To: design. Subject: kick-off, benchtop vacuum drying oven

Materials laboratories ask us for an oven that dries, degasses and bakes samples under vacuum on an ordinary bench. They now share floor-standing furnaces and wait days for a slot. We plan 300 a year.

**Use**
- Takes five of the customers' pans, 406 wide by 362 deep, 5 kg each loaded, at heights the user can change.
- Work at up to 450 °C, reached within 3 hours, held for up to 6 hours, sometimes unattended. If a service or the control fails, heating must stop.
- Pressure below 100 Pa. Letting gas back in must not blow powder about.
- 1,000 full bakes.
- Solvent vapours are present: no paint, zinc or grease inside.

**Place**
- With the door shut and hoses off: at most 1,000 wide, 800 deep, 800 high. At most 110 kg.
- Room up to 40 °C. Painted metal that people touch stays within the 80 °C of IEC 61010-1.
- Someone will lean on the open door: 200 N down at its handle must neither break it nor tip the empty oven.

**Services on the bench**
- 220 V single phase, 16 A.
- Pump line and gas line, both KF25.
- Chilled water, if you need it: 20 °C, 5 L/min, 42 kPa, hose for 9.5 mm barbs.

**Service**
- Heaters can be changed without cutting a weld.

**Money and shop**
- Works cost 3,000 euros; 50,000 euros for all tooling.
- We are a sheet-metal and welding shop with a small machine shop. There is no money for large press tools, and our deburring drum takes only small pieces.

Please come back with a layout, the main sizes, and an open list of what has to be proved on the first oven.

---

I rate the oven at 500 °C, to leave margin over the 450 asked for. Three loads rule it: air pressure on a hot box, a rubber seal beside that box, and a person on the door.

## Decisions

**1. A square chamber for square pans.** The chamber is 419 wide, 356 high and 373 deep. A cylinder round the same section, with its corners rounded, needs a bore of 520. Its round wall needs no ribs, but its door carries 0.101 MPa × 212,400 mm² = 21 kN, against 15 kN on this mouth, and it holds 79 L to pump and heat instead of 55. The square box wins.

**2. Thin wall, many ribs.** A bare 3 mm roof, 343 mm between its round corners and 373 deep, would see 0.34 × 0.101 × 343² / 3² = 449 MPa even if held at all four edges. Plain plate needs about 7 mm to stay under 80 MPa, some 17 kg more than 3 mm with ribs; with the heavy insulation of decision 7 that breaks the mass limit. Two ribs a wall and three behind, 36 × 40 channels of 1.5 mm, cut the widest span to 98 mm and the stress to 0.5 × 0.101 × 98² / 3² = 54 MPa. I estimate 79 MPa at the worst hot place. The vessel is 316L, its seam under a rib.

**3. Heat from outside.** Elements inside would put eight live ends through the vacuum wall and their sheaths in the vapours. Instead four 750 W elements lie on the four walls, under 12 clamps on 24 studs. They draw 3,000 / 220 = 13.6 A, and the controls 0.1 A; 4 kW would need 18 A.

**4. A cold mouth on a hot box.** At 500 °C in the work I expect walls at 570 °C, and silicone wants less than 200. An uncooled neck 100 mm long brings the depth from 715 to 815, past the 800 allowed, and still leads 20 W/mK × 0.0045 m² × 370 K / 0.1 m = 330 W into a front sheet that people touch. So I use the water. One seamless 10 × 1.5 tube runs round the mouth behind its flange. A welded jacket would have water on one side of a seam and vacuum on the other; here no wall has both. At 4 L/min an estimated 680 W warms the water by 680 / 279 = 2.4 K.

**5. A door that doesn't carry the vacuum.** A toughened glass plate, 480 × 440 × 12.7, floats on two springs in the door and bears on the gasket. The 15 kN goes through gasket and rim, not hinges or latch. Its bending stress is 0.367 × 0.101 × 368² / 12.7² = 31 MPa; what heat adds to that, and what the glass bears for hours, must be worked out before release. A steel plate as stiff would be 12.7 × (70 / 200)^(1/3) = 9 mm thick and weigh 15 kg against 6.7, and conducts far more heat. The springs press with 2 × 5.4 N/mm × 10 mm = 108 N when latched; about 30 N folds the gasket's thin lip, so pumping starts on a closed seal. A 19 mm silica cushion shields the glass. With one skin the door would still reach about 94 °C in front, past the 80 allowed. So a second skin stands 15 before it, screwed on near the sides, where the door is cooler. Air rises in the gap, which is open above and below, and the handle stands out by as much.

**6. Letting the box grow.** The vessel lengthens by about 3 mm. Two front legs stand close behind the cold mouth. Two rear legs, near half height, sit on a stand that rocks. All four have ceramic spacers at their shoulders. The vessel slides in from behind on two runners, so heaters can be reached by drawing it out.

**7. Insulation.** 76 mm of ceramic fibre board passes about 0.1 × 500 / 0.076 = 660 W/m²; half the thickness would pass twice that. Rigid board can be routed for ribs and heaters; it is heavy, and I accept that.

**8. Controls beside the heat.** A bay 135 wide stands left of the chamber behind a partition. The same bay on top would make the oven 830 high, in the rising heat. Laid level, the valves' elbows would reach 70 mm either side of a centre 69 from the left side, through panel and partition. Slanted by 55° they fit.

**9. Two valves for two jobs.** The pump line has a quarter-turn ball valve and a 10 mm bore. Gas enters by a needle on a 4 mm seat, opened over four turns, so that it can be let in slowly.

**10. Stopping the heat.** A flow switch in the water return and a faulty probe both make the controller drop a two-pole contactor. A separate 620 °C cut-out is in series with its coil.

**11. Someone on the door.** With a 20 kg door, each hinge takes (200 × 692 + 196 × 349) / 658 ≈ 310 N sideways. A full-height channel behind the front carries this. Standing free, the empty oven holds only about 95 − 39 × 450 / 793 = 73 N at the door's handle; the 39 N are the door's second skin, 450 in front of the front feet. The rear feet therefore have steel soles with a hole behind the cabinet for a bench screw. Screwed down, they bear (200 − 73) × 793 / 515 / 2 = 98 N each on average.

## Making 300 a year

- Cabinet, door, ribs, ledges, supports: laser or punch, then brake. This asks for constant thickness and open bends. One bent channel gives two pan ledges.
- Vessel walls: one sheet with four rolled corners of 38 and one seam. A deep-drawn box would need a large press tool.
- Valve pieces, knobs, pins, ports: turned and milled from bar.
- Handle and latch cam: investment-cast, with only hubs and seats machined.
- Gasket, controller case and lid: moulded. The gasket is moulded whole, as a joint could leak.
- Outer sheets: edges broken by hand before bending, as they don't fit the drum.
- Bought: heaters, glass, gauge, compression fittings, probe, cut-out, flow switch, contactor, relay, breaker, feet.

## Assembly

1. Weld the vessel with jacket, ribs, ledges and studs; leak-test it bare.
2. Clamp on heaters, pack the gaps with wool, lace on the slabs, add unions and stand.
3. Weld and paint the cabinet; fit feet, keeper and hinge brackets.
4. Slide the vessel in from behind, set its rim upright, screw the mouth to the front.
5. Push on the gasket; fit valves, gauge, controller, switchgear, pipes and wiring.
6. Build and hang the door, then glue on the baked-out cushion, centred by the mouth.
7. Test earthing, close the covers, leak-test.

## Check against the brief

The model doesn't yet have two parts that I ask for before release: the vacuum switch and the pressure switch.

- Size: met, 864 × 715 × 695 from louvres, handle and hose barbs.
- Mass: to be tested. I aim at 90 kg dry; with the dense board I estimate 103 kg, of which the door's second skin, 1 mm steel, is 0.73 × 0.648 × 7.85 = 4 kg. That is under 110 by less than a tenth. Weigh the first oven.
- Pans: width and levels met, with ten ledge levels 30.5 apart. Load met: half a pan bends its ledge by 24.5 × 23 / (250 × 1² / 6) = 14 MPa, against a proof stress of some 95 at 570 °C. Depth to be tested: with the door shut under vacuum 368 mm is left for 362, less the 0.059 × 0.101 × 368⁴ / (70,000 × 12.7³) = 0.8 mm by which the glass bows in. So a sewn cushion may be 5.2 mm thicker than drawn; a chamber 368 deep would allow it only 0.2, and it can vary by more than that. Measure the first cushions.
- 450 °C in 3 hours: to be tested; I estimate 2 hours to 500 with the chamber empty, and longer with loaded pans; how much longer, as in vacuum they are heated mostly by radiation, is still to be calculated.
- 6-hour hold: to be tested, on chilled water. The oven can't heat without water.
- Below 100 Pa: to be tested.
- Gentle venting: to be tested with powder.
- Stopping the heat: missed if the pump or the gas supply fails, which nothing senses. Before release, a vacuum switch in the pump line and a pressure switch in the gas line must be added to break the circuit of the contactor's coil; the vacuum switch's setting has to be found with wet samples, and proved to trip with dry ones when the pump stops, as many pumps then shut their inlet. Still to be worked out are tees and leads for both switches in the bay, and how the oven may heat before it is pumped down, or when no gas is used. For water, probe and controller the circuit provides it; each fault to be tested.
- 1,000 bakes: to be tested. The corners behind the cold mouth strain by an estimated 0.26 %, beyond yield, and the rim may warp 0.8 under a lip of 2. The water tube leaves one mouth corner uncooled, where I expect up to 160 °C and 127 MPa. The fatigue life of the strained corners' welds, and the walls' creep at 79 MPa and 570 °C, need their own sums before the design is released.
- Inside materials: met in vessel and valves, with stainless steel, glass, silicone and silica, and PTFE and FKM in the cold valves. What the bought gauge is made of inside is still to be confirmed; it must not be brass.
- 80 °C skin: to be tested. In a 40 °C room a single skin would reach an estimated 79 °C at the door's middle under vacuum, but about 94 °C with the chamber full of gas at 500, when it would give off 10.5 × 54 = 567 W/m². I reckon with 8.7 W/m²K radiated across the gap, and 4 taken from each of its faces by the rising air. The inner skin is then (10.5 + 4 + 8.7) / 8.7 = 2.67 times as far above the room as the outer one, which reaches 40 + 567 / (14.5 + 4 × 2.67) = 63 °C. The inner one reaches about 100, so the door bears a hot-surface mark. That doesn't excuse its painted edges, which hands can reach. How hot they get, and the roof, right side and front sheet, isn't shown yet; whatever passes 80 needs a guard or more insulation.
- 200 N on the door: tipping missed standing free, at about 73 N. The oven has to be screwed to the bench, which customers haven't been asked about, so this stays open. If they refuse, the front feet must stand at least (200 − 73) × 793 / (1,010 + 200) = 83 mm further forward. The door's strength is to be tested.
- Supply: met, 13.7 A.
- Pump, gas and water connections: met, two KF25 flanges and two 9.5 barbs. Water flow to be tested: at 4 L/min the tube alone takes about 0.03 × 2,650 / 7 × 1.5 = 17 of the 42 kPa; bends, fittings and flow switch come on top.
- Heater change: met, by nuts and clamps.
- Cost and tooling: not costed; both totals have to be drawn up from quotes first. Bent sheet, few moulds, turned knobs and bought fittings serve them.

design.py (build123d, millimetres) builds the pieces and their assembly, and ends with product, the parts list, where each made piece names the folder of its shop programs. Its other words: bodies: what moves as one, the first standing still; joins: how the copies of a body hold; joints: a tree, each at 0 in the pose drawn; after: joints that move first; holds_by: the pair that keeps a setting, or hand, or load; stops: copies that meet at the end of a range; springs: their two ends; cables: drawn only; order: each copy with the way it comes from, and how far; show: about six seconds of the product at work; comes_out: pulls right out; in_place: wound, tied or threaded where it sits; carries: the load of its use; yearly: how many are made in a year; spec: the ratings, loads, sizes and flows of such a product; turn: leaves its place by turning; tools: tool points with their payload; harnesses: wires and cables with their ends, holds and runs, cut to length. Part 1 of 5:

FILE: design.py
"""Benchtop vacuum drying oven, 54 L, 500 C, with a water-cooled door gasket. 

x runs right from the cabinet's left side, y back from its front face, z up from the bench."""
from functools import cache
from math import atan2, cos, degrees, dist, radians, sin, tan

from build123d import *


def evenly(first, last, count):
    return [first + (last - first) * k / (count - 1) for k in range(count)]


# ---------------------------------------------------------------- standard parts
CLEAR = {3: 3.4, 4: 4.5, 5: 5.5, 6: 6.6, 8: 9}
PRESS, RUNNING = 0.02, 0.06  # a dowel's hole is reamed so much under; a journal is turned so much under
LEAD, RELIEF = 0.5, 2  # chamfer on turned ends; width of a thread's relief, in pitches
EDGE_BREAK = 0.3  # on cut edges that a hand meets
DRILL_POINT = tan(radians(20))  # height over radius of a point of 140 degrees
CLINCH = {4: (5.4, 7.9, 2), 6: (8.7, 11, 4)}  # shank, body, height
PILOT = {2.2: 1.8, 3.5: 2.7, 4.2: 3.3}  # holes for tapping screws
DRAWN_H = 1  # height of a drawn hole's collar
PAN_HEAD = {2.2: (4.2, 1.8), 3: (5.6, 2.4), 3.5: (6.6, 2.9), 4: (8, 3.1), 4.2: (8, 3.5), 6: (12, 4.6)}
BUTTON_HEAD = {4: (7.6, 2.2, 2.5), 6: (10.5, 3.3, 4)}  # across, high, key
WASHER_T = 1.6  # for M6
G14, G38 = (13.16, 1.337), (16.66, 1.337)  # ISO 228 pipe threads: diameter, pitch
FERRULE_NUT = {12: 22, 10: 19, 6: 14, 3: 11}  # compression fittings: tube, nut across flats
SOCKET, UNION_L = 15, 46  # how deep a tube sits in its fitting
KF_D, KF_RECESS, KF_DEPTH, KF_RIM, KF_TAPER = 40, 26.2, 2.5, 3, 15  # ISO 2861 KF25
DIN_W, DIN_CROWN, DIN_H = 35, 27, 7.5  # EN 60715 top-hat rail

# ---------------------------------------------------------------- cabinet
WIDTH, DEPTH, HEIGHT, FOOT_H = 860, 550, 665, 30
SHEET, THIN, BEND_R, SEAM = 1, 0.8, 2, 0.3
EDGE = BEND_R + SHEET
FLOOR, ROOF, BACK = FOOT_H, FOOT_H + HEIGHT, DEPTH - SHEET
MID_Z, MID_Y = FLOOR + HEIGHT / 2, BACK / 2
LAP = 16  # flanges for spot welds and cover screws
JAMB, LINTEL, SILL, SILL_W = 25, 23, 20, 18  # the frame round the side panel
FOOT_D, FOOT_SOLE, FOOT_WEB, FOOT_BORE = 54, 44, 10, 20
FOOT_XS, FOOT_YS = (160, 815), (50, 515)
FEET = [(x, y) for x in FOOT_XS for y in FOOT_YS]
RUNNER_W, RUNNER_H, RUNNER_FEET, RUNNER_END = 22, 16, 46, 28  # a hat section over each pair of feet, higher than the base's rear flange
RUNNER_TOP = FLOOR + SHEET + RUNNER_H
SOLE_T, SOLE_EAR, SOLE_PITCH = 3, 24, 100  # the rear feet's oval soles; one hole of each lies behind the cabinet, for a screw into the bench
DRAIN_D, DRAINS = 10, [(770, y) for y in evenly(110, 530, 4)]  # in the base, under the water lines
BAY, PARTITION_END, PARTITION_LIP = 135, 536, 40  # control bay
COVER_INSET, COVER_LIP = 9, 10
COVER_SCREWS = [(x, z) for x in (160, 385, 605, 830) for z in (FLOOR + COVER_INSET, ROOF - COVER_INSET)]
COVER_SCREWS += [(WIDTH - COVER_INSET, MID_Z + z) for z in (-110, 110)]
PORT_SCREWS = [(115, FLOOR + COVER_INSET), (115, ROOF - COVER_INSET)] + [(COVER_INSET, z) for z in evenly(70, 655, 4)]
LOUVRE_L, LOUVRE_W, LOUVRE_H, LOUVRE_PITCH = 80, 12, 4, 23.5
LOUVRE_ROWS, LOUVRE_SPAN, LOUVRE_Z = 21, 250, 369
PANEL_GAP, PANEL_DEEP, PEG_X = 1.5, 16, 9
PANEL_Z0, PANEL_Z1 = FLOOR + SILL, ROOF - LINTEL - PANEL_GAP
PEGS = [(PEG_X, MID_Y + y) for y in (-180, 180)]
SIDE_LATCH_Z, SIDE_LATCH, SIDE_LATCH_HOLE, SIDE_SCREW_Z = 606.5, (30, 85), (24, 79), 662
LEVER_PIVOT, CATCH_T = (30, -4), 1.5

# ---------------------------------------------------------------- control column
COLUMN_X, GAUGE_Z, CONTROLLER_Z, VACUUM_Z, VENT_Z = 69, 587, 470, 345, 266
FASCIA_W, FASCIA_Z0, FASCIA_Z1, FASCIA_T = 115, 138, 384, 0.5
SWITCH_AT, SWITCH_BEZEL, SWITCH_HOLE, ROCKER = (100.5, 168.5), (31, 27), (28, 23), 20
GAUGE_BEZEL, GAUGE_CASE, GAUGE_DIAL, GAUGE_PROUD, GAUGE_DEEP = 72, 63, 51, 8, 28
GAUGE_ZERO, GAUGE_SWEEP, GAUGE_TICKS = -35, 250, 31
GAUGE_STUDS, GAUGE_STRAP, STRAP_T, GAUGE_THREAD = [(-22, 0), (22, 0)], 32, 1.5, (-48, -36)
CONNECTOR_L = 34
BEZEL, BEZEL_H, CUTOUT, FACE, FACE_T = 96, 3, 92, 88, 1  # IEC 61554 quarter-DIN
DISPLAY, DISPLAY_Y = (72, 47), 13.5
KEY_D, KEY_PITCH, KEY_Y, KEY_STROKE, KEY_BODY = 8, 15, -30, 0.3, 4
KEYS = [(k * KEY_PITCH, KEY_Y) for k in range(-2, 3)]
CASE, CASE_DEEP, CASE_WALL, DRAFT, LID_T, BOARD_Z, BOARD_T = 91.4, 40, 2.2, 0.6, 2, -7, 1.6
CASE_ROOM = CASE - 2 * CASE_WALL
ARM_W, ARM_L, HOOK_W, HOOK_Z, HOOK_YS = 12, 20, 8, -28, (-26, 26)  # snap arms of the case; the lid's hooks
HOOK_X, SNAP_PLAY = CASE_ROOM / 2 - 0.1, 0.3  # room behind the front sheet for its paint
HOOK_ROOT, HOOK_LEAN, SHUT_OFF = 9, 0.2, 3  # the hooks narrow from their roots by the angle at which the mould shuts beside them
HOOK_NOTCHES = [(s * (HOOK_X + HOOK_W / 2), y) for s in (-1, 1) for y in HOOK_YS]
SOCKET_Y, SOCKET_XS = -18, {"J1": -20, "J2": -4, "J6": 6.5, "J3": 18}  # the control board's sockets for supply, relay, flow switch and probe
BOARD_SCREWS = [(x, y) for x in (-39.5, 39.5) for y in (-29, 29)]

# ---------------------------------------------------------------- vessel, about the middle of its mouth
CHAMBER_X, CHAMBER_W, CHAMBER_H, CHAMBER_D, CHAMBER_R = 493, 419, 356, 373, 38
WALL, RIM = 3, 8
HALF_W, HALF_H, VESSEL_END = CHAMBER_W / 2 + WALL, CHAMBER_H / 2 + WALL, CHAMBER_D + WALL
GASKET_W, GASKET_H, GASKET_LEG, GASKET_SQUEEZE = 22, 15, 2, 1
GASKET_LIP = 2  # so far the lip stands proud of the ridges; 30 N fold it down all round
GASKET_GRIP = 0.3  # each side of its groove is pressed back so far by the rim
RAIL_COUNT, RAIL_PITCH, RAIL_H, RAIL_LEDGE, RAIL_L, RAIL_Y, RAIL_Z = 5, 61, 31.5, 24, 250, 42, -4
FLANGE_T, FLANGE_W, FLANGE_FIT, FLANGE_LAND, MOUTH_LINE, MOUTH_SLOT, BEAD_ROOM = 3, 54, 1, 12, 13, 8, 5
LIFTING_EYE, LIFTING_EYES = 14, [(s * (HALF_W + 7), HALF_H + 7) for s in (-1, 1)]
MOUTH_SCREWS = [(x, s * (HALF_H + MOUTH_LINE)) for s in (-1, 1) for x in (-150, -50, 50, 150)]
MOUTH_SCREWS += [(s * (HALF_W + MOUTH_LINE), z) for s in (-1, 1) for z in (-90, 90)]
WATER_D, JACKET_T, JACKET_Y = 10, 1.5, SHEET + FLANGE_T  # the water tube round the mouth
JACKET_END, WATER_Y = JACKET_Y + WATER_D, JACKET_Y + WATER_D / 2
WATER_X, WATER_ZS, WATER_SLOPE = 292, (-252, -200), 30  # its inlet and return fall away from the lower right corner, and run back outside the insulation
RIB_W, RIB_H, RIB_T, RIB_COPE, BACK_RIBS = 36, 40, 1.5, 3, (-110, 0, 110)
HEATER_D, HEATER_PITCH, HEATER_PASSES, HEATER_Y0, HEATER_Y1, HEATER_END = 8, 56, 6, 100, 360.5, 475
PASSES = [(k - (HEATER_PASSES - 1) / 2) * HEATER_PITCH for k in range(HEATER_PASSES)]
HEATER_REACH, RIB_XS = PASSES[-1], (-HEATER_PITCH, HEATER_PITCH)
END_BUSH_D, END_BUSH_H, COLD_PIN_D, COLD_PIN_OUT = 9, 5, 4, 15
HEATER_TAILS = [(s * HEATER_REACH, 0) for s in (-1, 1)]
CLAMP, CLAMP_Y, CLAMP_STUDS, STUD_L, STUD_FOOT = (68, 196), 181.5, (-60, 60), 12, (18, 1.5)
LEG_D, LEG_L, LEG_Y, LEG_Z, LEG_PAD, LEG_PAD_T, SPACER_D, SPACER_H = 14, 52, 60, -25, 30, 3, 28, 10
LEG_SPIGOT, LEG_PLAY, LEG_SLOT = 10, 1, (16, 10.5)
LEG_END = -SPACER_H - SHEET - LEG_PLAY
LEG_TAPPED, LEG_DRILLED = LEG_END + 13, LEG_END + 16
SUPPORT_END, SUPPORT_W, SUPPORT_FOOT, SUPPORT_HOLE_D = 15, 34, 20, 8
SUPPORT_TOP = MID_Z - HALF_H - RIB_H - LEG_PAD_T - LEG_L - SPACER_H
SUPPORT_HOLES = [(x, s * (SUPPORT_W + SUPPORT_FOOT) / 2) for x in FOOT_XS for s in (-1, 1)]
STAND_Y = VESSEL_END + RIB_H + LEG_PAD_T + LEG_L + SPACER_H
STAND_T, STAND_POST, STAND_FLANGE, STAND_SLOT = 1.5, 30, 15, 11
SUPPORT_YS = (LEG_Y, STAND_Y - SUPPORT_W / 2)
SUPPORT_SCREWS = [(x, SUPPORT_YS[1] + v) for x, v in SUPPORT_HOLES]
SUPPORT_TIES = [(x, SUPPORT_W / 2 + 12) for x in evenly(215, 715, 5)]
FRONT_LEGS, REAR_LEGS = [(x, LEG_Y) for x in RIB_XS], [(x, LEG_Z) for x in BACK_RIBS[::2]]
STAND_SCREWS = [(CHAMBER_X + x, (RUNNER_TOP + SUPPORT_TOP) / 2) for x, _ in REAR_LEGS]
INSULATION, SLAB_Y, CAP_LAP, SLAB_BEVEL, LACING_D, LACING_YS = 76, 24, 68, 60, 1.5, (140, 400)
SLAB_END = VESSEL_END + INSULATION
LEAD_WAY, BULB_WAY, SLAB_PLAY = (12, 10), (8, 6), 2  # grooves in the slabs, wide and deep; play round what passes through
WOOL_L = 18  # so much of each groove and rib is packed with wool
RIB_ROOM, RIB_ROOM_DEEP, RIB_ROOM_R, HEATER_ROOM = RIB_W + 2 * SLAB_PLAY, RIB_H + 2 * SLAB_PLAY, 8, STUD_L + 2 * SLAB_PLAY
PUMP_STUB = (60, 50)
VENT_STUB, GAUGE_STUB = (-160, VENT_Z - MID_Z), (-160, 120)
PROBE_STUB = (-150, -24)  # the probe reaches into the chamber just under the middle pan
SMALL_STUBS = [GAUGE_STUB, PROBE_STUB]
PROBE_Y, PROBE_D, PROBE_L, PROBE_POT, POCKET_Y, BULB_L = 200, 3, 300, 16, 300, 200

# ---------------------------------------------------------------- valves and pipework
LINE_D, SMALL_D, TUBE_WALL, TUBE_R, CROWN_Y = 12, 6, 1, 24, 529
UNION_Y = SLAB_END  # their nuts keep the rear slab in
VALVE_L, VALVE_W, VALVE_H, VALVE_TOP, FLOW_Z, BORE = 62, 32, 35, -5, -24, 10
VALVE_SLANT = 55  # the valves' left ends are raised, so that their elbows have room in the bay
SLANT_X, SLANT_Z = cos(radians(VALVE_SLANT)), -sin(radians(VALVE_SLANT))
PORT_DEEP, PORT_CORE, PORT_FLOOR = 15, 15.3, 17.5  # ISO 1179-1 G3/8: tapped so deep for 12 of full thread; core hole and its depth
BALL_D, BALL_L, BALL_SLOT, SEAT_D, SEAT_X = 18, 14.4, 6.5, 19, (5.5, 9)
SEAT_RING, SEAT_ROOM, SEAT_PLAY = (14, 2), 1.6, 0.2  # an O-ring behind each seat, squeezed by a fifth, presses it on the ball with 120 N
PLUG_D, PLUG_HEAD, PLUG_FLATS, PLUG_NECK, PLUG_NOSE, PLUG_TAPPED = 24, 9.5, 30, 22, 3, 10.9
RING_CORD, RING_SEAT = 1.5, (24.4, 2.5)  # O-ring on the plug's neck, squeezed by a fifth
RING_LEAD, RING_LEAD_ANGLE = 1.5, 20  # ISO 3601-2 lead-in before the seat; its mouth is wider than the free ring
RING_MOUTH = RING_SEAT[0] + 2 * RING_LEAD * tan(radians(RING_LEAD_ANGLE))
BODY_END = VALVE_L / 2 - PLUG_HEAD
RING_X = (BODY_END - RING_LEAD - RING_SEAT[1], BODY_END - RING_LEAD)
STEM_D, STEM_COLLAR, TANG, STEM_FLAT, STEM_TOP, KNOB_BORE = 8, (11, 1.5), 4, 3.3, 37, 37.5
PACKING_D, PACKING_Z = 14, (-8.5, -7)
STEM_RING, RING_BOX, RING_FLOOR = (8, 2.5), 12, -11.5  # the stem's O-ring, squeezed by a fifth in its box under the packing
SLEEVE_D, SLEEVE_TOP, SLEEVE_FLANGE = 18, 21, 34
SLEEVE_SCREWS = [(at.position.X, at.position.Y) for at in PolarLocations(12.5, 4, 45)]
SLEEVE_SINK, SLEEVE_TAPPED, SLEEVE_DRILLED = (6, 3.2), 5.5, 7  # counterbores for the screws; their holes in the body
STOP_Z, STOP_D, DOWEL_X, DOWEL_L = 19, 3, -14, 12
STOP_L, STOP_REACH = 10, 7  # the stem's cross pin ends inside the sleeve's thread, so that the collar screws on over it
DOWEL_FOOT = SHEET - DOWEL_L
ORIFICE, ORIFICE_Z, PASSAGE_D, INLET_Z, OUTLET_Z = 4, -22.5, 5, -19.5, -28.5
NEEDLE_D, NEEDLE_THREAD, NEEDLE_COLLAR, NEEDLE_LIFT = 10, (-6, 8), 11.5, 4
NEEDLE_ROOM = NEEDLE_COLLAR + NEEDLE_LIFT
ELBOW_X, ELBOW_LEG, ELBOW_BLOCK = 28, 36, 19  # from the port's face to the tube's axis; from there to the end of the nut
ELBOW_STUD, ELBOW_WASHER, ELBOW_LOCK = 10, (24, 2.5), (22, 7)  # ISO 1179-3 adjustable stud: length in the port, retaining ring round its O-ring, lock nut
LINE_X = VALVE_L / 2 + ELBOW_X
LINE_Y = SHEET - FLOW_Z + ELBOW_LEG - SOCKET  # where the tubes end in the valves' elbows
PORTS, LOOP_STARTS, VALVE_DOWELS = ([(COLUMN_X + along * SLANT_X, z + along * SLANT_Z) for z in (VACUUM_Z, VENT_Z)] for along in (-LINE_X, LINE_X, DOWEL_X))
PORT_L, PORT_NECK, PORT_HEX, PORT_THROAT = 35, 24, (30, 6), (20, 12)
PORT_THREAD, PORT_SCREWED, PORT_TAIL, PORT_SEAT = 20, 13, 22, 10
PORT_ROOT = PORT_L - KF_RIM - (KF_D - PORT_NECK) / 2 * tan(radians(KF_TAPER))
BARB_D, BARB_L, BARB_RIDGES, BARB_HEX = 9.5, 38, (17, 24, 31), (22, 6)  # for 3/8 inch hose
BARB_THREAD, BARB_SCREWED, BARB_TAIL, BARB_SEAT, BARB_BORE = 14, 10, 16, 8, 7
BARBS = [(CHAMBER_X + WATER_X, MID_Z + z) for z in WATER_ZS]
FLOW_SWITCH_Y, FLOW_SWITCH_L, FLOW_SWITCH_W, REED_H = 450, 70, 22, 8
# what shows of the valves, measured from the back of the front sheet
COLLAR_D, COLLAR_H, COLLAR_FLATS, SET_SCREW_Z = 40, 14, (27, 6), 30
VACUUM_KNOB, VENT_KNOB, KNOB_HUB = (40, 18, 43), (47, 46, 62), (27, 23)  # diameter, from, to
FLUTES, FLUTE_D, FLUTE_DEEP = 10, 12, 1.5

# ---------------------------------------------------------------- door, as shut, about the middle of its liner's face
DOOR_W, DOOR_H, DOOR_T, DOOR_GAP, DOOR_OPEN = 730, 648, 30, 36, 134
SKIN_OUT, SKIN_LIP = 16, 6  # a second skin stands so far out in front; air rises behind it
SKIN_SCREWS = [(s * (DOOR_W / 2 - 35), z) for s in (-1, 1) for z in evenly(-264, 264, 3)]
DOOR_SWING = 215.53  # where that skin meets the cabinet's corner
PIVOT = (349, -15)
HINGE_X, HINGE_Y = CHAMBER_X + PIVOT[0], PIVOT[1] - DOOR_GAP
HINGE_W, HINGE_LEG, HINGE_ARM, HINGE_T, HINGE_MID, HINGE_PITCH, HINGE_DROP = 56, 40, 62, 4, 824, 30, 24
HINGE_EYE = (HINGE_X - HINGE_MID, HINGE_Y)
BUSH_D, BUSH_FLANGE, THRUST, END_PLAY = 12, 2, 1.6, 0.4
PIN_D, PIN_JOURNAL, PIN_THREAD, PIN_TAIL, PIN_SLOT = 8, 14, 6, 11, (2, 1.2)
BOSS, BOSS_L, BOSS_SEAT, BOSS_REBATE = (30, 22), 18, 5, 1.5
HINGE_ZS = [MID_Z - DOOR_H / 2 - BUSH_FLANGE - THRUST - HINGE_T, MID_Z + DOOR_H / 2 + BUSH_FLANGE + THRUST + END_PLAY + HINGE_T]
HINGE_ROWS = [HINGE_ZS[0] + HINGE_DROP, HINGE_ZS[1] - HINGE_DROP]
HINGE_SCREWS = [(HINGE_MID + s * HINGE_PITCH / 2, z) for z in HINGE_ROWS for s in (-1, 1)]
POST_W, POST_DEEP, POST_T = 60, 20, 1.5  # the channel behind the hinges
LATCH, LATCH_ROOM = (-343, 24), 43
SCREW_INSET, SCREW_END, SCREWS_ALONG, SCREWS_UP = 10, 20, 9, 8
ROW_X, ROW_Z = DOOR_W / 2 - SCREW_END, DOOR_H / 2 - SCREW_END
LINER_SCREWS = [(x, s * (DOOR_H / 2 - SCREW_INSET)) for s in (-1, 1) for x in evenly(-ROW_X, ROW_X, SCREWS_ALONG)]
LINER_SCREWS += [(SCREW_INSET - DOOR_W / 2, z) for s in (-1, 1) for z in evenly(LATCH[1] + s * LATCH_ROOM, s * ROW_Z, SCREWS_UP // 2)]
LINER_SCREWS += [(DOOR_W / 2 - SCREW_INSET, z) for z in evenly(-ROW_Z, ROW_Z, SCREWS_UP)]
GLASS_W, GLASS_H, GLASS_T = 480, 440, 12.7
GLASS_FRONT = DOOR_GAP - GASKET_H + GASKET_SQUEEZE
GLASS_MID = GLASS_FRONT - GLASS_T / 2
CHANNEL_L, CHANNEL_W, CHANNEL_H = 484, 18, 14
LINING = (CHANNEL_W - GLASS_T) / 2 - SHEET
CHANNEL_Z = GLASS_H / 2 + LINING + SHEET
BRIDGE_L, BRIDGE_W, BRIDGE_T, BRIDGE_Z, BRIDGE_PITCH = 60, 16, 1.5, 236, 42
BRIDGE_SCREWS = [(u * BRIDGE_PITCH / 2, s * BRIDGE_Z) for s in (-1, 1) for u in (-1, 1)]
LUG_W, LUG_Y = 12, (8, 18)
ROD_D, ROD_L, ROD_TIP, FLOAT, ROD_SHIFT = 6, 35, -21, 4, 1.5
SPRING_D, SPRING_WIRE, SPRING_L, SPRING_FREE, SPRING_COILS = 11, 1.4, 24, 33, 7  # 5.4 N/mm, 49 N as fitted
SPRING_SEAT, CUP_D, CUP_SPIGOT = LUG_Y[0] - SPRING_L, 16, 14
PAD_W, PAD_H, PAD_T, PAD_R, PAD_EDGE, CLOTH = 406, 338, 19, 30, 4, 1  # it swings in clear of the gasket, and leaves room for pans 362 deep
FELT_T, PAD_SEAM, PAD_CLIPS = 15, 10, 3  # the core; the seam allowance; the tabs that the back's allowance is clipped into at a corner
PAD_SKIRT = PAD_T - PAD_EDGE - PAD_SEAM  # where the face's allowance ends; it laps over the back's
TUFT_X, TUFT_Z, TUFTS, TUFT_D, TUFT_DEEP = 53, 41.5, 8, 18, 3
CREASE_W, CREASE_DEEP, STITCH_D = 7, 0.6, 3
CREASE_L, CREASE_ANGLE = dist((0, 0), (TUFT_X, TUFT_Z)), degrees(atan2(TUFT_Z, TUFT_X))
SPINDLE_D, LATCH_BUSH_D, ROSE_D, ROSE_T, BUSH_END, STOP_R, HANDLE_TURN = 10, 14, 32, SKIN_OUT + 4, 8, 10.5, 90
LATCH_SPACER_D, HANDLE_STOP_D, HANDLE_STOP_L, HANDLE_STOP_OUT = 30, 5, 32, 5
HANDLE_HUB, HANDLE_OUT, HANDLE_L, HANDLE_T = 30, 42, 115, 14
HANDLE_PIN, HANDLE_SOCKET, TRACK_W, TRACK_DEEP = 14, 22, HANDLE_STOP_D + 0.1, HANDLE_STOP_OUT + 1
HANDLE_Z = -DOOR_T - ROSE_T
CAM_HUB, CAM_Z, CAM_W, CAM_REACH, CAM_FACE, CAM_BOLT_Z, SPINDLE_FLAT = 22, (8.5, 28), 22, 22, 19, 15, 4
RAMP, LEAD_IN = (6, 2), (8, 5.5)  # length and rise; at the latch the door stands 6 open on the gasket's lip, and 2 on its ridges
KEEPER_AT, KEEPER_D, KEEPER_W, KEEPER_RISE, KEEPER_T = (160, 356), 10, 13, 15, 6  # the open cam passes 4.5 over the lip, the shut one 3.5 over the post; the door can drop 1.3
KEEPER_OUT, KEEPER_THREAD, KEEPER_SPIGOT = DOOR_GAP - CAM_FACE, (-14, 9), 7
KEEPER_BLOCK, KEEPER_BLOCK_T, KEEPER_BLOCK_X = (35, 70), 10, -3.5
KEEPER_EYE, BUSH_THREAD = KEEPER_SPIGOT + 0.2, (BUSH_END, -3)

# ---------------------------------------------------------------- electrics
PLATE_AT, PLATE, PLATE_RISE = (290, 475), (300, 130), 12
PLATE_SCREWS = [(s * (PLATE[0] / 2 + 9), y) for s in (-1, 1) for y in (-50, 50)]
DIN_X, DIN_L = -83, 126
DIN_SCREWS = [(DIN_X + s * (DIN_L / 2 - 7), 0) for s in (-1, 1)]
TERMINAL_W, TERMINAL_X, CONTACTOR_W, CONTACTOR_X = 6.2, -131, 36, -52
TERMINAL, FUSE, END_STOP, CONTACTOR = (TERMINAL_W, 48, 36, 47, 1), (TERMINAL_W, 58, 36, 62, 1), (TERMINAL_W, 44, 24, 34, 0), (CONTACTOR_W, 85, 50, 68, 3)  # wide, high, shoulder, top, poles
ENTRY_D, ENTRY_SUNK, JUMPER_Y, JUMPER_PIN = 4.4, 12, 18, (2.5, 8)
SINK_X, SINK_W, SINK_FEET, SINK_H, SINK_L, SINK_WEB, RELAY_PITCH, RELAY_EAR = 30, 55, 79, 60, 120, 6, 47.6, 4
SINK_FINS, FIN_T, FIN_SHORT = 6, 2, 8
SINK_SCREWS = [(s * (SINK_FEET / 2 - 6), y) for s in (-1, 1) for y in (-45, 45)]
SUPPLY_X, SUPPLY, STANDOFF = 110, (64, 100), 10
SUPPLY_HOLES = [(x, y) for x in (-27, 27) for y in (-45, 45)]
MAINS_X, MAINS_Y, MAINS_PITCH, LINK_AT = 13.75, -43, 7.5, (0, 43)  # the supply board's two terminal blocks, and its socket for the control board
BREAKER_Z, BREAKER_HOLE, CUTOUT_Z, CORD_Z, CORD_D = 180, (16, 32), 470, 90, 8.5
BREAKER_SCREWS = [(x, y) for x in (-9.5, 9.5) for y in (-26, 26)]
GROMMETS, GROMMET_D = {"heaters": (500, 430), "probe": (500, 200), "capillary": (500, MID_Z)}, 18
COIL_X, COIL_R, COIL_TURNS, COIL_PITCH = 195, 28, 4, 2  # the spare 700 of the cut-out's capillary
BLOCK_AT, BLOCK_PITCH, BLOCK_W, BLOCK_H = (500, 495), 48, 24, 24
BLOCK_FEEDS, BLOCK_WAYS = [(-9, 9), (9, 9)], [(x, s * y) for s in (-1, 1) for x in (-5, 5) for y in (6, 13)]  # neutral, then live
TAB, TAB_L, LUG_T = (6.3, 0.8), 9, 1  # DIN 46244 tabs; the tongue of a ring terminal
SWITCH_DEEP, SWITCH_TABS = 20, [(x, y) for y in (-6, 6) for x in (-6, 6)]
BREAKER_DEEP, BREAKER_TABS = 47, [(x, y) for y in (-22, 22) for x in (-9.5, 9.5)]
CUTOUT_DEEP, CUTOUT_TABS = 30, [(-12, -10), (12, -10)]
RELAY_DECK, RELAY_SCREWS = 17, [(x, y) for y in (-23, 23) for x in (-14, 14)]  # load, then input
EARTH_STUDS, PANEL_EARTH, LOCK_T = [(68, 470), (100, 420), (34, 470)], (34, 125), 0.6  # in the base: for the cord alone, the rail, and the port panel
BASE_TABS, PANEL_TAB, COVER_TAB, TAB_FOOT = [(108, 215), (300, 522)], (MID_Y, 110), (200, 90), (10, 1)  # earth straps of the two covers
BACK_STUD_L, BACK_STUD_FOOT, BACK_STUD_HOLE, BACK_NUT_Y = 95, (6.5, 0.8), 7, SLAB_END + 1
CLIP_X, CLIP_Z, CLIP_MID = 195, 85, 60
CLIP_STUDS = {**{(s * CLIP_X, z): -s * 90 for s in (-1, 1) for z in (CLIP_Z, -CLIP_Z)}, **{(s * CLIP_MID, 0): 0 for s in (-1, 1)}}  # and how each clip is turned
VESSEL_EARTH = (-CLIP_X, 42)
BACK_STUDS, NUT_H = [*CLIP_STUDS, VESSEL_EARTH], {4: 3.2, 5: 4.7}
TRUNK_BORE, CLIP_BORE, CLIP_W, CLIP_REACH, HEATER_POST = 6, 5, 12, 12, HEATER_END + END_BUSH_H + NUT_H[4]
PLUG_AT, PLUG_BODY = (260, 750), (36, 55)
LOOM_Z, SIGNAL_Z, TIE_SLOT, TIE_BRIDGE = 378, 560, (5, 2), 5
LEVEL_TIES = {**{f"loom {k + 1}": (y, LOOM_Z) for k, y in enumerate(evenly(135, 435, 5))},
              **{f"signal {k + 2}": (y, SIGNAL_Z) for k, y in enumerate((140, 215))},
              **{f"probe {k + 3}": (y, GROMMETS["probe"][1]) for k, y in enumerate(evenly(160, 410, 3))}}
UPRIGHT_TIES = {f"{name} {k + 1}": (y, z) for name, y, zs in (
    ("probe", 70, (410, 275)), ("switch", 100, (320, 185)), ("signal", 100, (510,)), ("rear", 455, (300, 140)), ("strap", 215, (105,))) for k, z in enumerate(zs)}
TIE_SIDES, PLATE_TIES = [s * (TIE_BRIDGE + TIE_SLOT[1]) / 2 for s in (-1, 1)], [(-16, -50), (-16, 50)]
PLATE_NUTS = [(PLATE_AT[0] - u, PLATE_AT[1] + v) for u, v in PLATE_SCREWS]
BLOCK_NUTS = [(BLOCK_AT[0], BLOCK_AT[1] + s * BLOCK_PITCH / 2) for s in (-1, 1)]

# ---------------------------------------------------------------- sketches and features that many pieces share
CUT, KEEP = Mode.SUBTRACT, Mode.INTERSECT
ACROSS = {"X": (Plane.YZ, Vector(1, 0, 0)), "Y": (Plane.XZ, Vector(0, 1, 0)), "Z": (Plane.XY, Vector(0, 0, 1))}
ORIGIN = ((0, 0),)


def prism(axis, sketch, start, end, mode=Mode.ADD):
    """Extrudes a sketch along an axis; its two coordinates are the other axes, in the order x, y, z."""
    plane, way = ACROSS[axis]
    extrude(Pos(way * start) * (plane * sketch), amount=end - start, dir=way, mode=mode)


def outline(*points):
    with BuildSketch() as s:
        with BuildLine():
            Polyline(*points, close=True)
        make_face()
    return s.sketch


def turned(*points, mode=Mode.ADD):
    """Revolves a profile of (radius, z) about z."""
    revolve(Plane.XZ * outline(*points), Axis.Z, mode=mode)


def screwed_end(d, pitch, shoulder, end):
    """Profile of a male thread, from the relief at its shoulder to the chamfer at its end."""
    step, root = pitch if end > shoulder else -pitch, d / 2 - 0.75 * pitch
    return [(root, shoulder), (root, shoulder + RELIEF * step), (d / 2, shoulder + RELIEF * step), (d / 2, end - 0.75 * step), (root, end)]


def drilled(axis, d, mouth_at, depth_at, place=(0, 0)):
    """A blind hole that ends in the drill's point."""
    plane, way = ACROSS[axis]
    deep, r = abs(depth_at - mouth_at), d / 2
    frame = Plane(plane.from_local_coords(place) + way * mouth_at, z_dir=way * (depth_at - mouth_at))
    revolve(frame * (Plane.XZ * outline((0, 0), (r, 0), (r, deep), (0, deep + r * DRILL_POINT))), Axis(frame.origin, frame.z_dir), mode=CUT)


def discs(d, places=ORIGIN, bore=0):
    with BuildSketch() as s:
        with Locations(*places):
            Circle(d / 2)
            if bore:
                Circle(bore / 2, mode=CUT)
    return s.sketch


def rects(w, h, places=ORIGIN, r=0):
    with BuildSketch() as s:
        with Locations(*places):
            RectangleRounded(w, h, r) if r else Rectangle(w, h)
    return s.sketch


def span(u0, u1, v0, v1, r=0):
    return rects(u1 - u0, v1 - v0, [((u0 + u1) / 2, (v0 + v1) / 2)], r)


def slots(length, width, places, angle=0):
    with BuildSketch() as s:
        with Locations(*places):
            SlotOverall(length, width, rotation=angle)
    return s.sketch


def hexagon(flats, place=(0, 0)):
    with BuildSketch() as s:
        with Locations(place):
            RegularPolygon(flats / 2, 6, major_radius=False)
    return s.sketch


def bent(points, t=SHEET, r=BEND_R):
    """Section of sheet with square bends of inside radius r. The metal lies to the left of the line through the points."""
    path = [Vector(p) for p in points]
    ways = [(b - a).normalized() for a, b in zip(path, path[1:])]
    lefts = [Vector(-w.Y, w.X) * t for w in ways]
    other = [p + a + b for p, a, b in zip(path, [Vector(), *lefts], [*lefts, Vector()])]
    with BuildSketch() as s:
        add(outline(*path, *other[::-1]))
        for k in range(1, len(path) - 1):
            outer, inner = (path[k], other[k]) if ways[k - 1].cross(ways[k]).Z > 0 else (other[k], path[k])
            fillet(s.vertices().sort_by_distance(inner)[0], r)
            fillet(s.vertices().sort_by_distance(outer)[0], r + t)
    return s.sketch


def channel(w, h, t):
    """A U on its back, w over its legs."""
    return bent([(-w / 2, h), (-w / 2, 0), (w / 2, 0), (w / 2, h)], t, t)


def hat(w, h, feet, t, r=None):
    """A hat section on its feet: w over the crown, h high, and feet overall."""
    return bent([(feet / 2, t), (w / 2, t), (w / 2, h), (-w / 2, h), (-w / 2, t), (-feet / 2, t)], t, r or t)


def mouth(out, inside=None):
    """The chamber's outline, grown by out; a ring if inside is given."""
    with BuildSketch() as s:
        RectangleRounded(CHAMBER_W + 2 * out, CHAMBER_H + 2 * out, CHAMBER_R + out)
        if inside is not None:
            RectangleRounded(CHAMBER_W + 2 * inside, CHAMBER_H + 2 * inside, CHAMBER_R + inside, mode=CUT)
    return s.sketch


@cache
def louvre_form():
    half, low = LOUVRE_L / 2, -LOUVRE_W / 2
    with BuildPart() as p:
        prism("X", outline((low, 0), (-low, 0), (low, LOUVRE_H)), -half, half)
        prism("Y", outline((-half, 0), (half, 0), (0, half)), low, -low, KEEP)
    return p.part


def louvres(places, t):
    """Presses hoods, open downward, out of a sheet of thickness t."""
    add([place * louvre_form() for place in places])
    add([place * Pos(0, 0, -t) * louvre_form() for place in places], mode=CUT)


def barbs(half, behind, width, height=0.6):
    """Two ramps at x = +-half that spring out behind a panel."""
    for s in (-1, 1):
        prism("Y", outline((s * half, -behind), (s * (half + height), -behind), (s * half, -behind - 5)), -width / 2, width / 2)


# Frames whose z points out of a face of the cabinet, with y upward
FRONT = Rot(90, 0, 0)
REAR = Rot(0, 0, 180) * FRONT
LEFT = Rot(0, 0, -90) * FRONT
RIGHT = Rot(0, 0, 90) * FRONT
DOWN = Rot(180, 0, 0)


# ================================================================ cabinet
# The outer sheets of cabinet and door have their cut edges broken by EDGE_BREAK before they are bent and coated; they are drawn square
def make_shell():
    """Front and top in one sheet. Its left flanges frame the side panel; the others lap inside the base and right side."""
    right = WIDTH - THIN
    with BuildPart() as p:
        prism("X", bent([(BACK, ROOF - LAP), (BACK, ROOF), (0, ROOF), (0, FLOOR + SHEET), (LAP, FLOOR + SHEET)]), EDGE, right - EDGE)
        prism("Z", bent([(0, JAMB), (0, 0), (LAP, 0)]), FLOOR + SHEET + EDGE, ROOF - EDGE)
        prism("Z", bent([(right - LAP, 0), (right, 0), (right, LAP)]), FLOOR + SHEET + EDGE, ROOF - EDGE)
        prism("Y", bent([(LAP, ROOF), (0, ROOF), (0, ROOF - LINTEL)]), JAMB + SEAM, BACK - EDGE)
        prism("Y", bent([(right, ROOF - LAP), (right, ROOF), (right - LAP, ROOF)]), LAP + SEAM, BACK - EDGE)
        # ears that close the left corners
        prism("X", span(EDGE, JAMB, FLOOR, ROOF - SHEET - SEAM), 0, SHEET)
        prism("Z", span(0, EDGE, EDGE, JAMB - SHEET), ROOF - SHEET, ROOF)
        for opening in (
            Pos(CHAMBER_X, MID_Z) * mouth(WALL + BEAD_ROOM),
            Pos(CHAMBER_X, MID_Z) * slots(MOUTH_SLOT, CLEAR[4], MOUTH_SCREWS, 90),
            discs(GAUGE_CASE + 1, [(COLUMN_X, GAUGE_Z)]),
            rects(CUTOUT, CUTOUT, [(COLUMN_X, CONTROLLER_Z)]),
            discs(SLEEVE_D + 0.5, [(COLUMN_X, VACUUM_Z), (COLUMN_X, VENT_Z)]),
            discs(3.2, VALVE_DOWELS),
            rects(*SWITCH_HOLE, [SWITCH_AT]),
            discs(KEEPER_D + 0.5, [KEEPER_AT]),
            discs(CLEAR[6], HINGE_SCREWS),
        ):
            prism("Y", opening, 0, SHEET, CUT)
        prism("Y", discs(PILOT[4.2], COVER_SCREWS + PORT_SCREWS), BACK - SHEET, BACK, CUT)  # for the upper screws of rear cover and port panel
    return p.part


def make_base():
    right = WIDTH - THIN
    with BuildPart() as p:
        prism("X", bent([(0, FLOOR), (BACK, FLOOR), (BACK, FLOOR + LAP)]), EDGE, right - EDGE)
        prism("Y", bent([(SILL_W, PANEL_Z0), (0, PANEL_Z0), (0, FLOOR), (right, FLOOR), (right, FLOOR + LAP)]), JAMB + SEAM, BACK - EDGE)
        prism("Z", discs(CLINCH[6][0], FEET), FLOOR, FLOOR + SHEET, CUT)
        prism("Z", discs(DRAIN_D, DRAINS), FLOOR, FLOOR + SHEET, CUT)
        prism("Z", discs(5, EARTH_STUDS), FLOOR, FLOOR + SHEET, CUT)
        prism("Z", discs(6, PEGS), PANEL_Z0 - SHEET, PANEL_Z0, CUT)
        prism("Y", discs(PILOT[4.2], COVER_SCREWS + PORT_SCREWS), BACK - SHEET, BACK, CUT)
    return p.part


def make_runner():  # spot-welded in the base; the vessel slides in on it, and it leads the weight to the feet
    with BuildPart() as p:
        prism("Y", hat(RUNNER_W, RUNNER_H, RUNNER_FEET, SHEET), FOOT_YS[0] - RUNNER_END, FOOT_YS[1] + RUNNER_END)
        prism("Z", discs(CLINCH[6][0], [(0, y) for x, y in SUPPORT_SCREWS if x == FOOT_XS[0]]), 0, RUNNER_H, CUT)
    return p.part


def make_right_side():  # its holes for the cover's screws are drawn to collars
    screws = [(x, z) for x, z in COVER_SCREWS if x > WIDTH - LAP]
    with BuildPart() as p:
        prism("X", span(0, BACK - BEND_R - THIN, FLOOR, ROOF), WIDTH - THIN, WIDTH)
        fillet(p.edges().filter_by(Axis.X).group_by(Axis.Y)[0], EDGE)
        prism("Z", bent([(WIDTH, BACK - LAP), (WIDTH, BACK), (WIDTH - LAP, BACK)], THIN), FLOOR + LAP + SEAM, ROOF - LAP - SEAM)
        prism("Y", discs(PILOT[4.2] + THIN, screws), BACK - THIN - DRAWN_H, BACK)
        prism("Y", discs(PILOT[4.2], screws), BACK - LAP, BACK, CUT)
    return p.part


def make_rear_post():
    jamb = BACK - JAMB
    with BuildPart() as p:
        prism("Z", bent([(LAP, BACK), (0, BACK), (0, jamb), (SILL_W, jamb)]), PANEL_Z0 + EDGE, ROOF - LINTEL)
        prism("X", span(jamb + EDGE, BACK - EDGE, PANEL_Z0, ROOF - LINTEL), 0, SHEET)
        # tabs for spot welds on the sill and under the top
        prism("X", bent([(jamb + SILL_W, ROOF - SHEET), (jamb, ROOF - SHEET), (jamb, PANEL_Z0), (jamb + SILL_W, PANEL_Z0)]), EDGE, SILL_W)
        prism("Y", discs(PILOT[4.2], PORT_SCREWS), BACK - SHEET, BACK, CUT)
    return p.part


def make_partition():  # between the control bay and the hot side
    low, high = FLOOR + SHEET, ROOF - SHEET
    crossings = [(PARTITION_END, z0 + (z1 - z0) * (BAY - x0) / (x1 - x0)) for (x0, z0), (x1, z1) in LOOPS.values()]
    with BuildPart() as p:
        prism("Y", bent([(BAY + LAP, high), (BAY, high), (BAY, low + SHEET), (BAY - LAP, low + SHEET)]), LAP + 2, PARTITION_END)
        prism("Z", bent([(BAY, JAMB), (BAY, SHEET), (BAY + PARTITION_LIP, SHEET)]), low + EDGE + SHEET, high - EDGE - SHEET)
        prism("Y", discs(KEEPER_D + 0.5, [KEEPER_AT]), 0, EDGE, CUT)
        for opening in (
            slots(40, 20, crossings),
            discs(GROMMET_D, GROMMETS.values()),
            discs(CLINCH[4][0], PLATE_NUTS + BLOCK_NUTS),
            slots(*TIE_SLOT, [(y, z + side) for y, z in LEVEL_TIES.values() for side in TIE_SIDES]),
            slots(*TIE_SLOT, [(y + side, z) for y, z in UPRIGHT_TIES.values() for side in TIE_SIDES], 90),
        ):
            prism("X", opening, BAY, BAY + SHEET, CUT)
    return p.part


def make_panel_catch():  # stop and strike of the side panel
    with BuildPart() as p:
        prism("Y", bent([(20, 0), (0, 0), (0, SIDE_LATCH_Z + SIDE_LATCH[1] / 2 - ROOF + SHEET)], CATCH_T), -30, 30)
        prism("X", discs(CLINCH[4][0], [(0, SIDE_SCREW_Z - ROOF + SHEET)]), 0, CATCH_T, CUT)
    return p.part


def make_hinge_post():  # stands behind the front from floor to roof, and carries the door
    with BuildPart() as p:
        prism("Z", Pos(HINGE_MID, SHEET) * channel(POST_W, POST_DEEP, POST_T), FLOOR + SHEET + EDGE, ROOF - EDGE)
        prism("Y", discs(CLINCH[6][0], HINGE_SCREWS), SHEET, SHEET + POST_T, CUT)
    return p.part


def make_side_panel():
    y0, y1, edge = JAMB + PANEL_GAP, BACK - JAMB - PANEL_GAP, 2 * SHEET
    with BuildPart() as p:
        prism("Y", bent([(PANEL_DEEP, PANEL_Z1), (0, PANEL_Z1), (0, PANEL_Z0), (PANEL_DEEP, PANEL_Z0)], r=SHEET), y0 + edge, y1 - edge)
        prism("Z", bent([(COVER_LIP, y1), (0, y1), (0, y0), (COVER_LIP, y0)], r=SHEET), PANEL_Z0 + edge, PANEL_Z1 - edge)
        louvres([Pos(0, MID_Y, LOUVRE_Z) * LEFT * at for at in GridLocations(LOUVRE_SPAN, LOUVRE_PITCH, 2, LOUVRE_ROWS)], SHEET)
        prism("X", rects(*SIDE_LATCH_HOLE, [(MID_Y, SIDE_LATCH_Z)]), 0, SHEET, CUT)
        prism("X", discs(CLEAR[4], [(MID_Y, SIDE_SCREW_Z)]), 0, SHEET, CUT)
        prism("Z", discs(4, PEGS), PANEL_Z0, PANEL_Z0 + SHEET, CUT)
    return p.part


def make_panel_spacer():  # between the side panel and its catch, round the screw
    return tube(8, PANEL_DEEP - SHEET)


def make_rear_cover():
    x0, out = BAY + 2, BACK + THIN
    with BuildPart() as p:
        prism("Y", span(x0 + BEND_R + THIN, WIDTH - 2, FLOOR + 2, ROOF - 2, 2), BACK, out)
        prism("Z", bent([(x0 + LAP, out), (x0, out), (x0, BACK - COVER_LIP)], THIN), PANEL_Z0, ROOF - SILL)
        louvres([Pos(CHAMBER_X, out, MID_Z + s * 225) * REAR * at for s in (-1, 1) for at in GridLocations(150, LOUVRE_PITCH, 4, 3)], THIN)
        prism("Y", discs(5, COVER_SCREWS), BACK, out, CUT)
        prism("Y", discs(BARB_THREAD + 1, BARBS), BACK, out, CUT)
    return p.part


def make_port_panel():  # closes the control bay behind
    x1 = BAY + 1.5
    with BuildPart() as p:
        prism("Y", span(2, x1 - EDGE, FLOOR + 2, ROOF - 2, 2), BACK, DEPTH)
        prism("Z", bent([(x1, BACK - COVER_LIP), (x1, DEPTH), (x1 - LAP, DEPTH)]), PANEL_Z0, ROOF - SILL)
        for opening in (
            discs(5, [*PORT_SCREWS, PANEL_EARTH]),
            discs(PORT_THREAD + 0.5, [*PORTS, (COLUMN_X, CORD_Z)]),
            discs(10.5, [(COLUMN_X, CUTOUT_Z)]),
            rects(*BREAKER_HOLE, [(COLUMN_X, BREAKER_Z)]),
            Pos(COLUMN_X, BREAKER_Z) * discs(CLEAR[3], BREAKER_SCREWS),
        ):
            prism("Y", opening, BACK, DEPTH, CUT)
    return p.part


def make_support():  # the front one is a skid under the front legs; the rear one carries the stand, and is screwed down
    high = SUPPORT_TOP - RUNNER_TOP
    with BuildPart() as p:
        prism("X", hat(SUPPORT_W, high, SUPPORT_W + 2 * SUPPORT_FOOT, SHEET), FOOT_XS[0] - SUPPORT_END, FOOT_XS[1] + SUPPORT_END)
        prism("Z", slots(*LEG_SLOT, [(CHAMBER_X + x, 0) for x in RIB_XS]), high - SHEET, high, CUT)
        prism("Z", discs(SUPPORT_HOLE_D, SUPPORT_HOLES), 0, SHEET, CUT)
        prism("Z", slots(*TIE_SLOT, [(x, y + side) for x, y in SUPPORT_TIES for side in TIE_SIDES]), 0, SHEET, CUT)
        prism("Y", Pos(0, -RUNNER_TOP) * discs(CLINCH[6][0], STAND_SCREWS), 0, SUPPORT_W / 2, CUT)
    return p.part


def make_rear_stand():  # its posts rock on their flat roots as the vessel grows; its slots set the rim upright
    half, inner = BACK_RIBS[-1] + STAND_POST / 2, BACK_RIBS[-1] - STAND_POST / 2
    low, top, flat = RUNNER_TOP + 5, MID_Z + LEG_Z + SPACER_D / 2, half - 2 * STAND_T
    with BuildPart() as p:
        prism("Z", channel(2 * half, STAND_FLANGE, STAND_T), SUPPORT_TOP + STAND_POST, top)
        prism("Y", span(-flat, flat, low, top), 0, STAND_T)
        prism("Y", span(-inner, inner, SUPPORT_TOP - 2, ROOF, 10), 0, STAND_T, CUT)
        prism("Y", Pos(0, MID_Z) * slots(*LEG_SLOT, REAR_LEGS), 0, STAND_T, CUT)
        prism("Y", Pos(-CHAMBER_X, 0) * slots(STAND_SLOT, CLEAR[6], STAND_SCREWS, 90), 0, STAND_T, CUT)
    return p.part


def make_fascia():
    with BuildPart() as p:
        prism("Z", span(-FASCIA_W / 2, FASCIA_W / 2, FASCIA_Z0, FASCIA_Z1, 2), 0, FASCIA_T)
        prism("Z", discs(SLEEVE_D + 1, [(0, VACUUM_Z), (0, VENT_Z)]), 0, FASCIA_T, CUT)
        prism("Z", rects(SWITCH_HOLE[0] + 1.5, SWITCH_HOLE[1] + 1, [(SWITCH_AT[0] - COLUMN_X, SWITCH_AT[1])]), 0, FASCIA_T, CUT)
    return p.part


def make_foot():
    with BuildPart() as p:
        turned((FOOT_BORE / 2, 0), (FOOT_SOLE / 2, 0), (FOOT_D / 2, FOOT_H), (CLEAR[6] / 2, FOOT_H), (CLEAR[6] / 2, FOOT_H - FOOT_WEB), (FOOT_BORE / 2, FOOT_H - FOOT_WEB))
        fillet(p.edges().group_by(Axis.Z)[0], 3)
    return p.part


def make_rear_foot():
    foot, ears = make_foot(), [(0, s * SOLE_PITCH / 2) for s in (-1, 1)]
    waist, end, reach = FOOT_D / 2, SOLE_EAR / 2, (SOLE_PITCH + SOLE_EAR) / 2
    with BuildPart() as p:
        prism("Z", outline((waist, 0), (end, reach), (-end, reach), (-waist, 0), (-end, -reach), (end, -reach)), 0, SOLE_T)
        fillet(p.edges().filter_by(Axis.Z), end)
        prism("Z", discs(CLEAR[6], ears) + discs(FOOT_BORE), 0, SOLE_T, CUT)
        add(foot)
    return p.part


def make_latch_housing():
    w, h = (size / 2 - 0.1 for size in SIDE_LATCH_HOLE)
    with BuildPart() as p:
        prism("Z", rects(*SIDE_LATCH, r=3), 0, 3)
        chamfer(p.edges().group_by(Axis.Z)[-1], 1)
        prism("X", outline((-h, 0), (1.5 - h, -12), (h, -12), (h, 0)), -w, w)
        barbs(w, SHEET, 20)
        prism("Z", span(-9, 9, -36, 38), -10, 3, CUT)
        prism("Z", span(-5.5, 5.5, 8, 38), -12, -10, CUT)
        prism("X", discs(4.1, [LEVER_PIVOT]), -12, 12, CUT)
    return p.part


def make_latch_lever():
    y, grip = LEVER_PIVOT[0], -PANEL_DEEP - CATCH_T
    with BuildPart() as p:
        prism("X", span(-22, y + 3, -1, 3), -8.8, 8.8)
        prism("X", discs(10, [LEVER_PIVOT]), -8.8, 8.8)
        prism("X", discs(4, [LEVER_PIVOT]), -11.8, 11.8)
        prism("X", outline((y - 2, -4), (y - 2, grip - 3), (y + 19, grip - 3), (y + 19, grip), (y + 2, grip), (y + 2, -4)), -5, 5)
    return p.part

# ================================================================ vessel
# Under vacuum the ribs carry the walls' load to the mouth flange and the back plate; the hot walls bear 79 MPa, the cool corner without the jacket 127.
# With the work at 500 C its walls are at 570, and it grows 3 in length and 2 toward each side. It is carried where that doesn't lift it: by its cool front, and at half height behind.
# Behind the cooled mouth its corners are then strained by 0.26%, which 316L bears for some thousands of bakes.
# The jacket's stress ranges over less than twice its proof stress, so it yields in the first bake only. No wall has both water and vacuum on it.
# Overpressure lifts the sprung glass off the gasket.
def make_vessel_wall():
    """All four walls from one sheet."""
    corners = [(-HALF_W, HALF_H), (-HALF_W, -HALF_H), (HALF_W, -HALF_H), (HALF_W, HALF_H)]
    seam = -HEATER_PITCH  # welded in the roof, under a rib
    with BuildPart() as p:
        prism("Y", bent([(seam, HALF_H), *corners, (seam + 0.1, HALF_H)], WALL, CHAMBER_R), -RIM, CHAMBER_D)
    return p.part


def make_vessel_back():
    with BuildPart() as p:
        prism("Y", mouth(WALL), 0, WALL)
        prism("Y", discs(LINE_D + 0.1, [PUMP_STUB, VENT_STUB]), 0, WALL, CUT)
        prism("Y", discs(SMALL_D + 0.1, SMALL_STUBS), 0, WALL, CUT)
    return p.part


def make_mouth_flange():  # holds the mouth in shape; the vessel is slung by its two eyes and the rear legs
    """It goes on with a gap that the weld fills. A short land beside each screw is filed to the rolled wall, and centres it."""
    lands = rects(FLANGE_LAND, 2 * MOUTH_LINE, MOUTH_SCREWS[:-4]) + rects(2 * MOUTH_LINE, FLANGE_LAND, MOUTH_SCREWS[-4:])
    with BuildPart() as p:
        prism("Y", mouth(WALL + FLANGE_W, WALL + FLANGE_FIT), 0, FLANGE_T)
        prism("Y", lands, 0, FLANGE_T)
        prism("Y", discs(4, MOUTH_SCREWS), 0, FLANGE_T, CUT)
        prism("Y", discs(LIFTING_EYE, LIFTING_EYES), 0, FLANGE_T, CUT)
    return p.part


def jacket_course():
    """Corners of its centre line, from the inlet's barb round the mouth to the flow switch, and the radius of each bend."""
    out, fall = WATER_D / 2, tan(radians(WATER_SLOPE))
    w, h, (inlet, outlet) = HALF_W + out, HALF_H + out, WATER_ZS
    lap = [(WATER_X, inlet), (WATER_X + (inlet + h) / fall, -h), (-w, -h), (-w, h), (w, h), (w, outlet + (WATER_X - w) * fall), (WATER_X, outlet)]
    corners = [(WATER_X, BACK - BARB_SEAT, inlet), *[(x, WATER_Y, z) for x, z in lap], (WATER_X, FLOW_SWITCH_Y + SOCKET, outlet)]
    return corners, [TUBE_R] * 2 + [CHAMBER_R + WALL + out] * 3 + [TUBE_R] * 2


def make_jacket_tube():  # one seamless length with no hole or joint, open at a corner; 4 l/min carry off its 680 W with 2.4 K of rise
    corners, radii = jacket_course()
    with BuildPart() as p:
        with BuildLine() as path:
            FilletPolyline(*corners, radius=radii)
        sweep(Pos(corners[0]) * (Plane.XZ * discs(WATER_D, bore=WATER_D - 2 * JACKET_T)), path.wire())
    return p.part


def rib_section():
    """A channel that stands on its legs."""
    return Pos(0, RIB_H) * Rot(0, 0, 180) * channel(RIB_W, RIB_H, RIB_T)


def make_rib():  # its legs are notched to pass clear of the jacket
    front, rear, cope = JACKET_Y, JACKET_END, RIB_COPE
    with BuildPart() as p:
        prism("Y", rib_section(), front, VESSEL_END)
        prism("X", outline((front, 0), (rear + cope, 0), (rear + cope, WATER_D), (rear, WATER_D + cope), (front, WATER_D + cope)), -RIB_W, RIB_W, CUT)
    return p.part


def make_back_rib():  # its ends bear on the edges of roof and floor
    with BuildPart() as p:
        prism("Y", rib_section(), -HALF_H, HALF_H)
    return p.part


def make_shelf_rail():
    """Both legs are ledges for slide-in pans, 406 wide."""
    with BuildPart() as p:
        prism("Y", channel(RAIL_H, RAIL_LEDGE, SHEET), 0, RAIL_L)
        fillet(p.edges().filter_by(Axis.X).group_by(Axis.Z)[-1], 5)
    return p.part


def make_leg():  # its bolt seats on the spigot's end, which leaves it free to slide in its slot
    r, spigot = LEG_D / 2, LEG_SPIGOT / 2
    with BuildPart() as p:
        turned((0, LEG_END), (spigot - LEAD, LEG_END), (spigot, LEG_END + LEAD), (spigot, 0), (r, 0), (r, LEG_L), (0, LEG_L))
        drilled("Z", 5, LEG_END, LEG_DRILLED)
        prism("Z", discs(6), LEG_END, LEG_TAPPED, CUT)
    return p.part


def make_leg_pad():  # leads a leg's load to the flanks of its rib
    with BuildPart() as p:
        prism("Z", rects(LEG_PAD, LEG_PAD, r=3), 0, LEG_PAD_T)
    return p.part
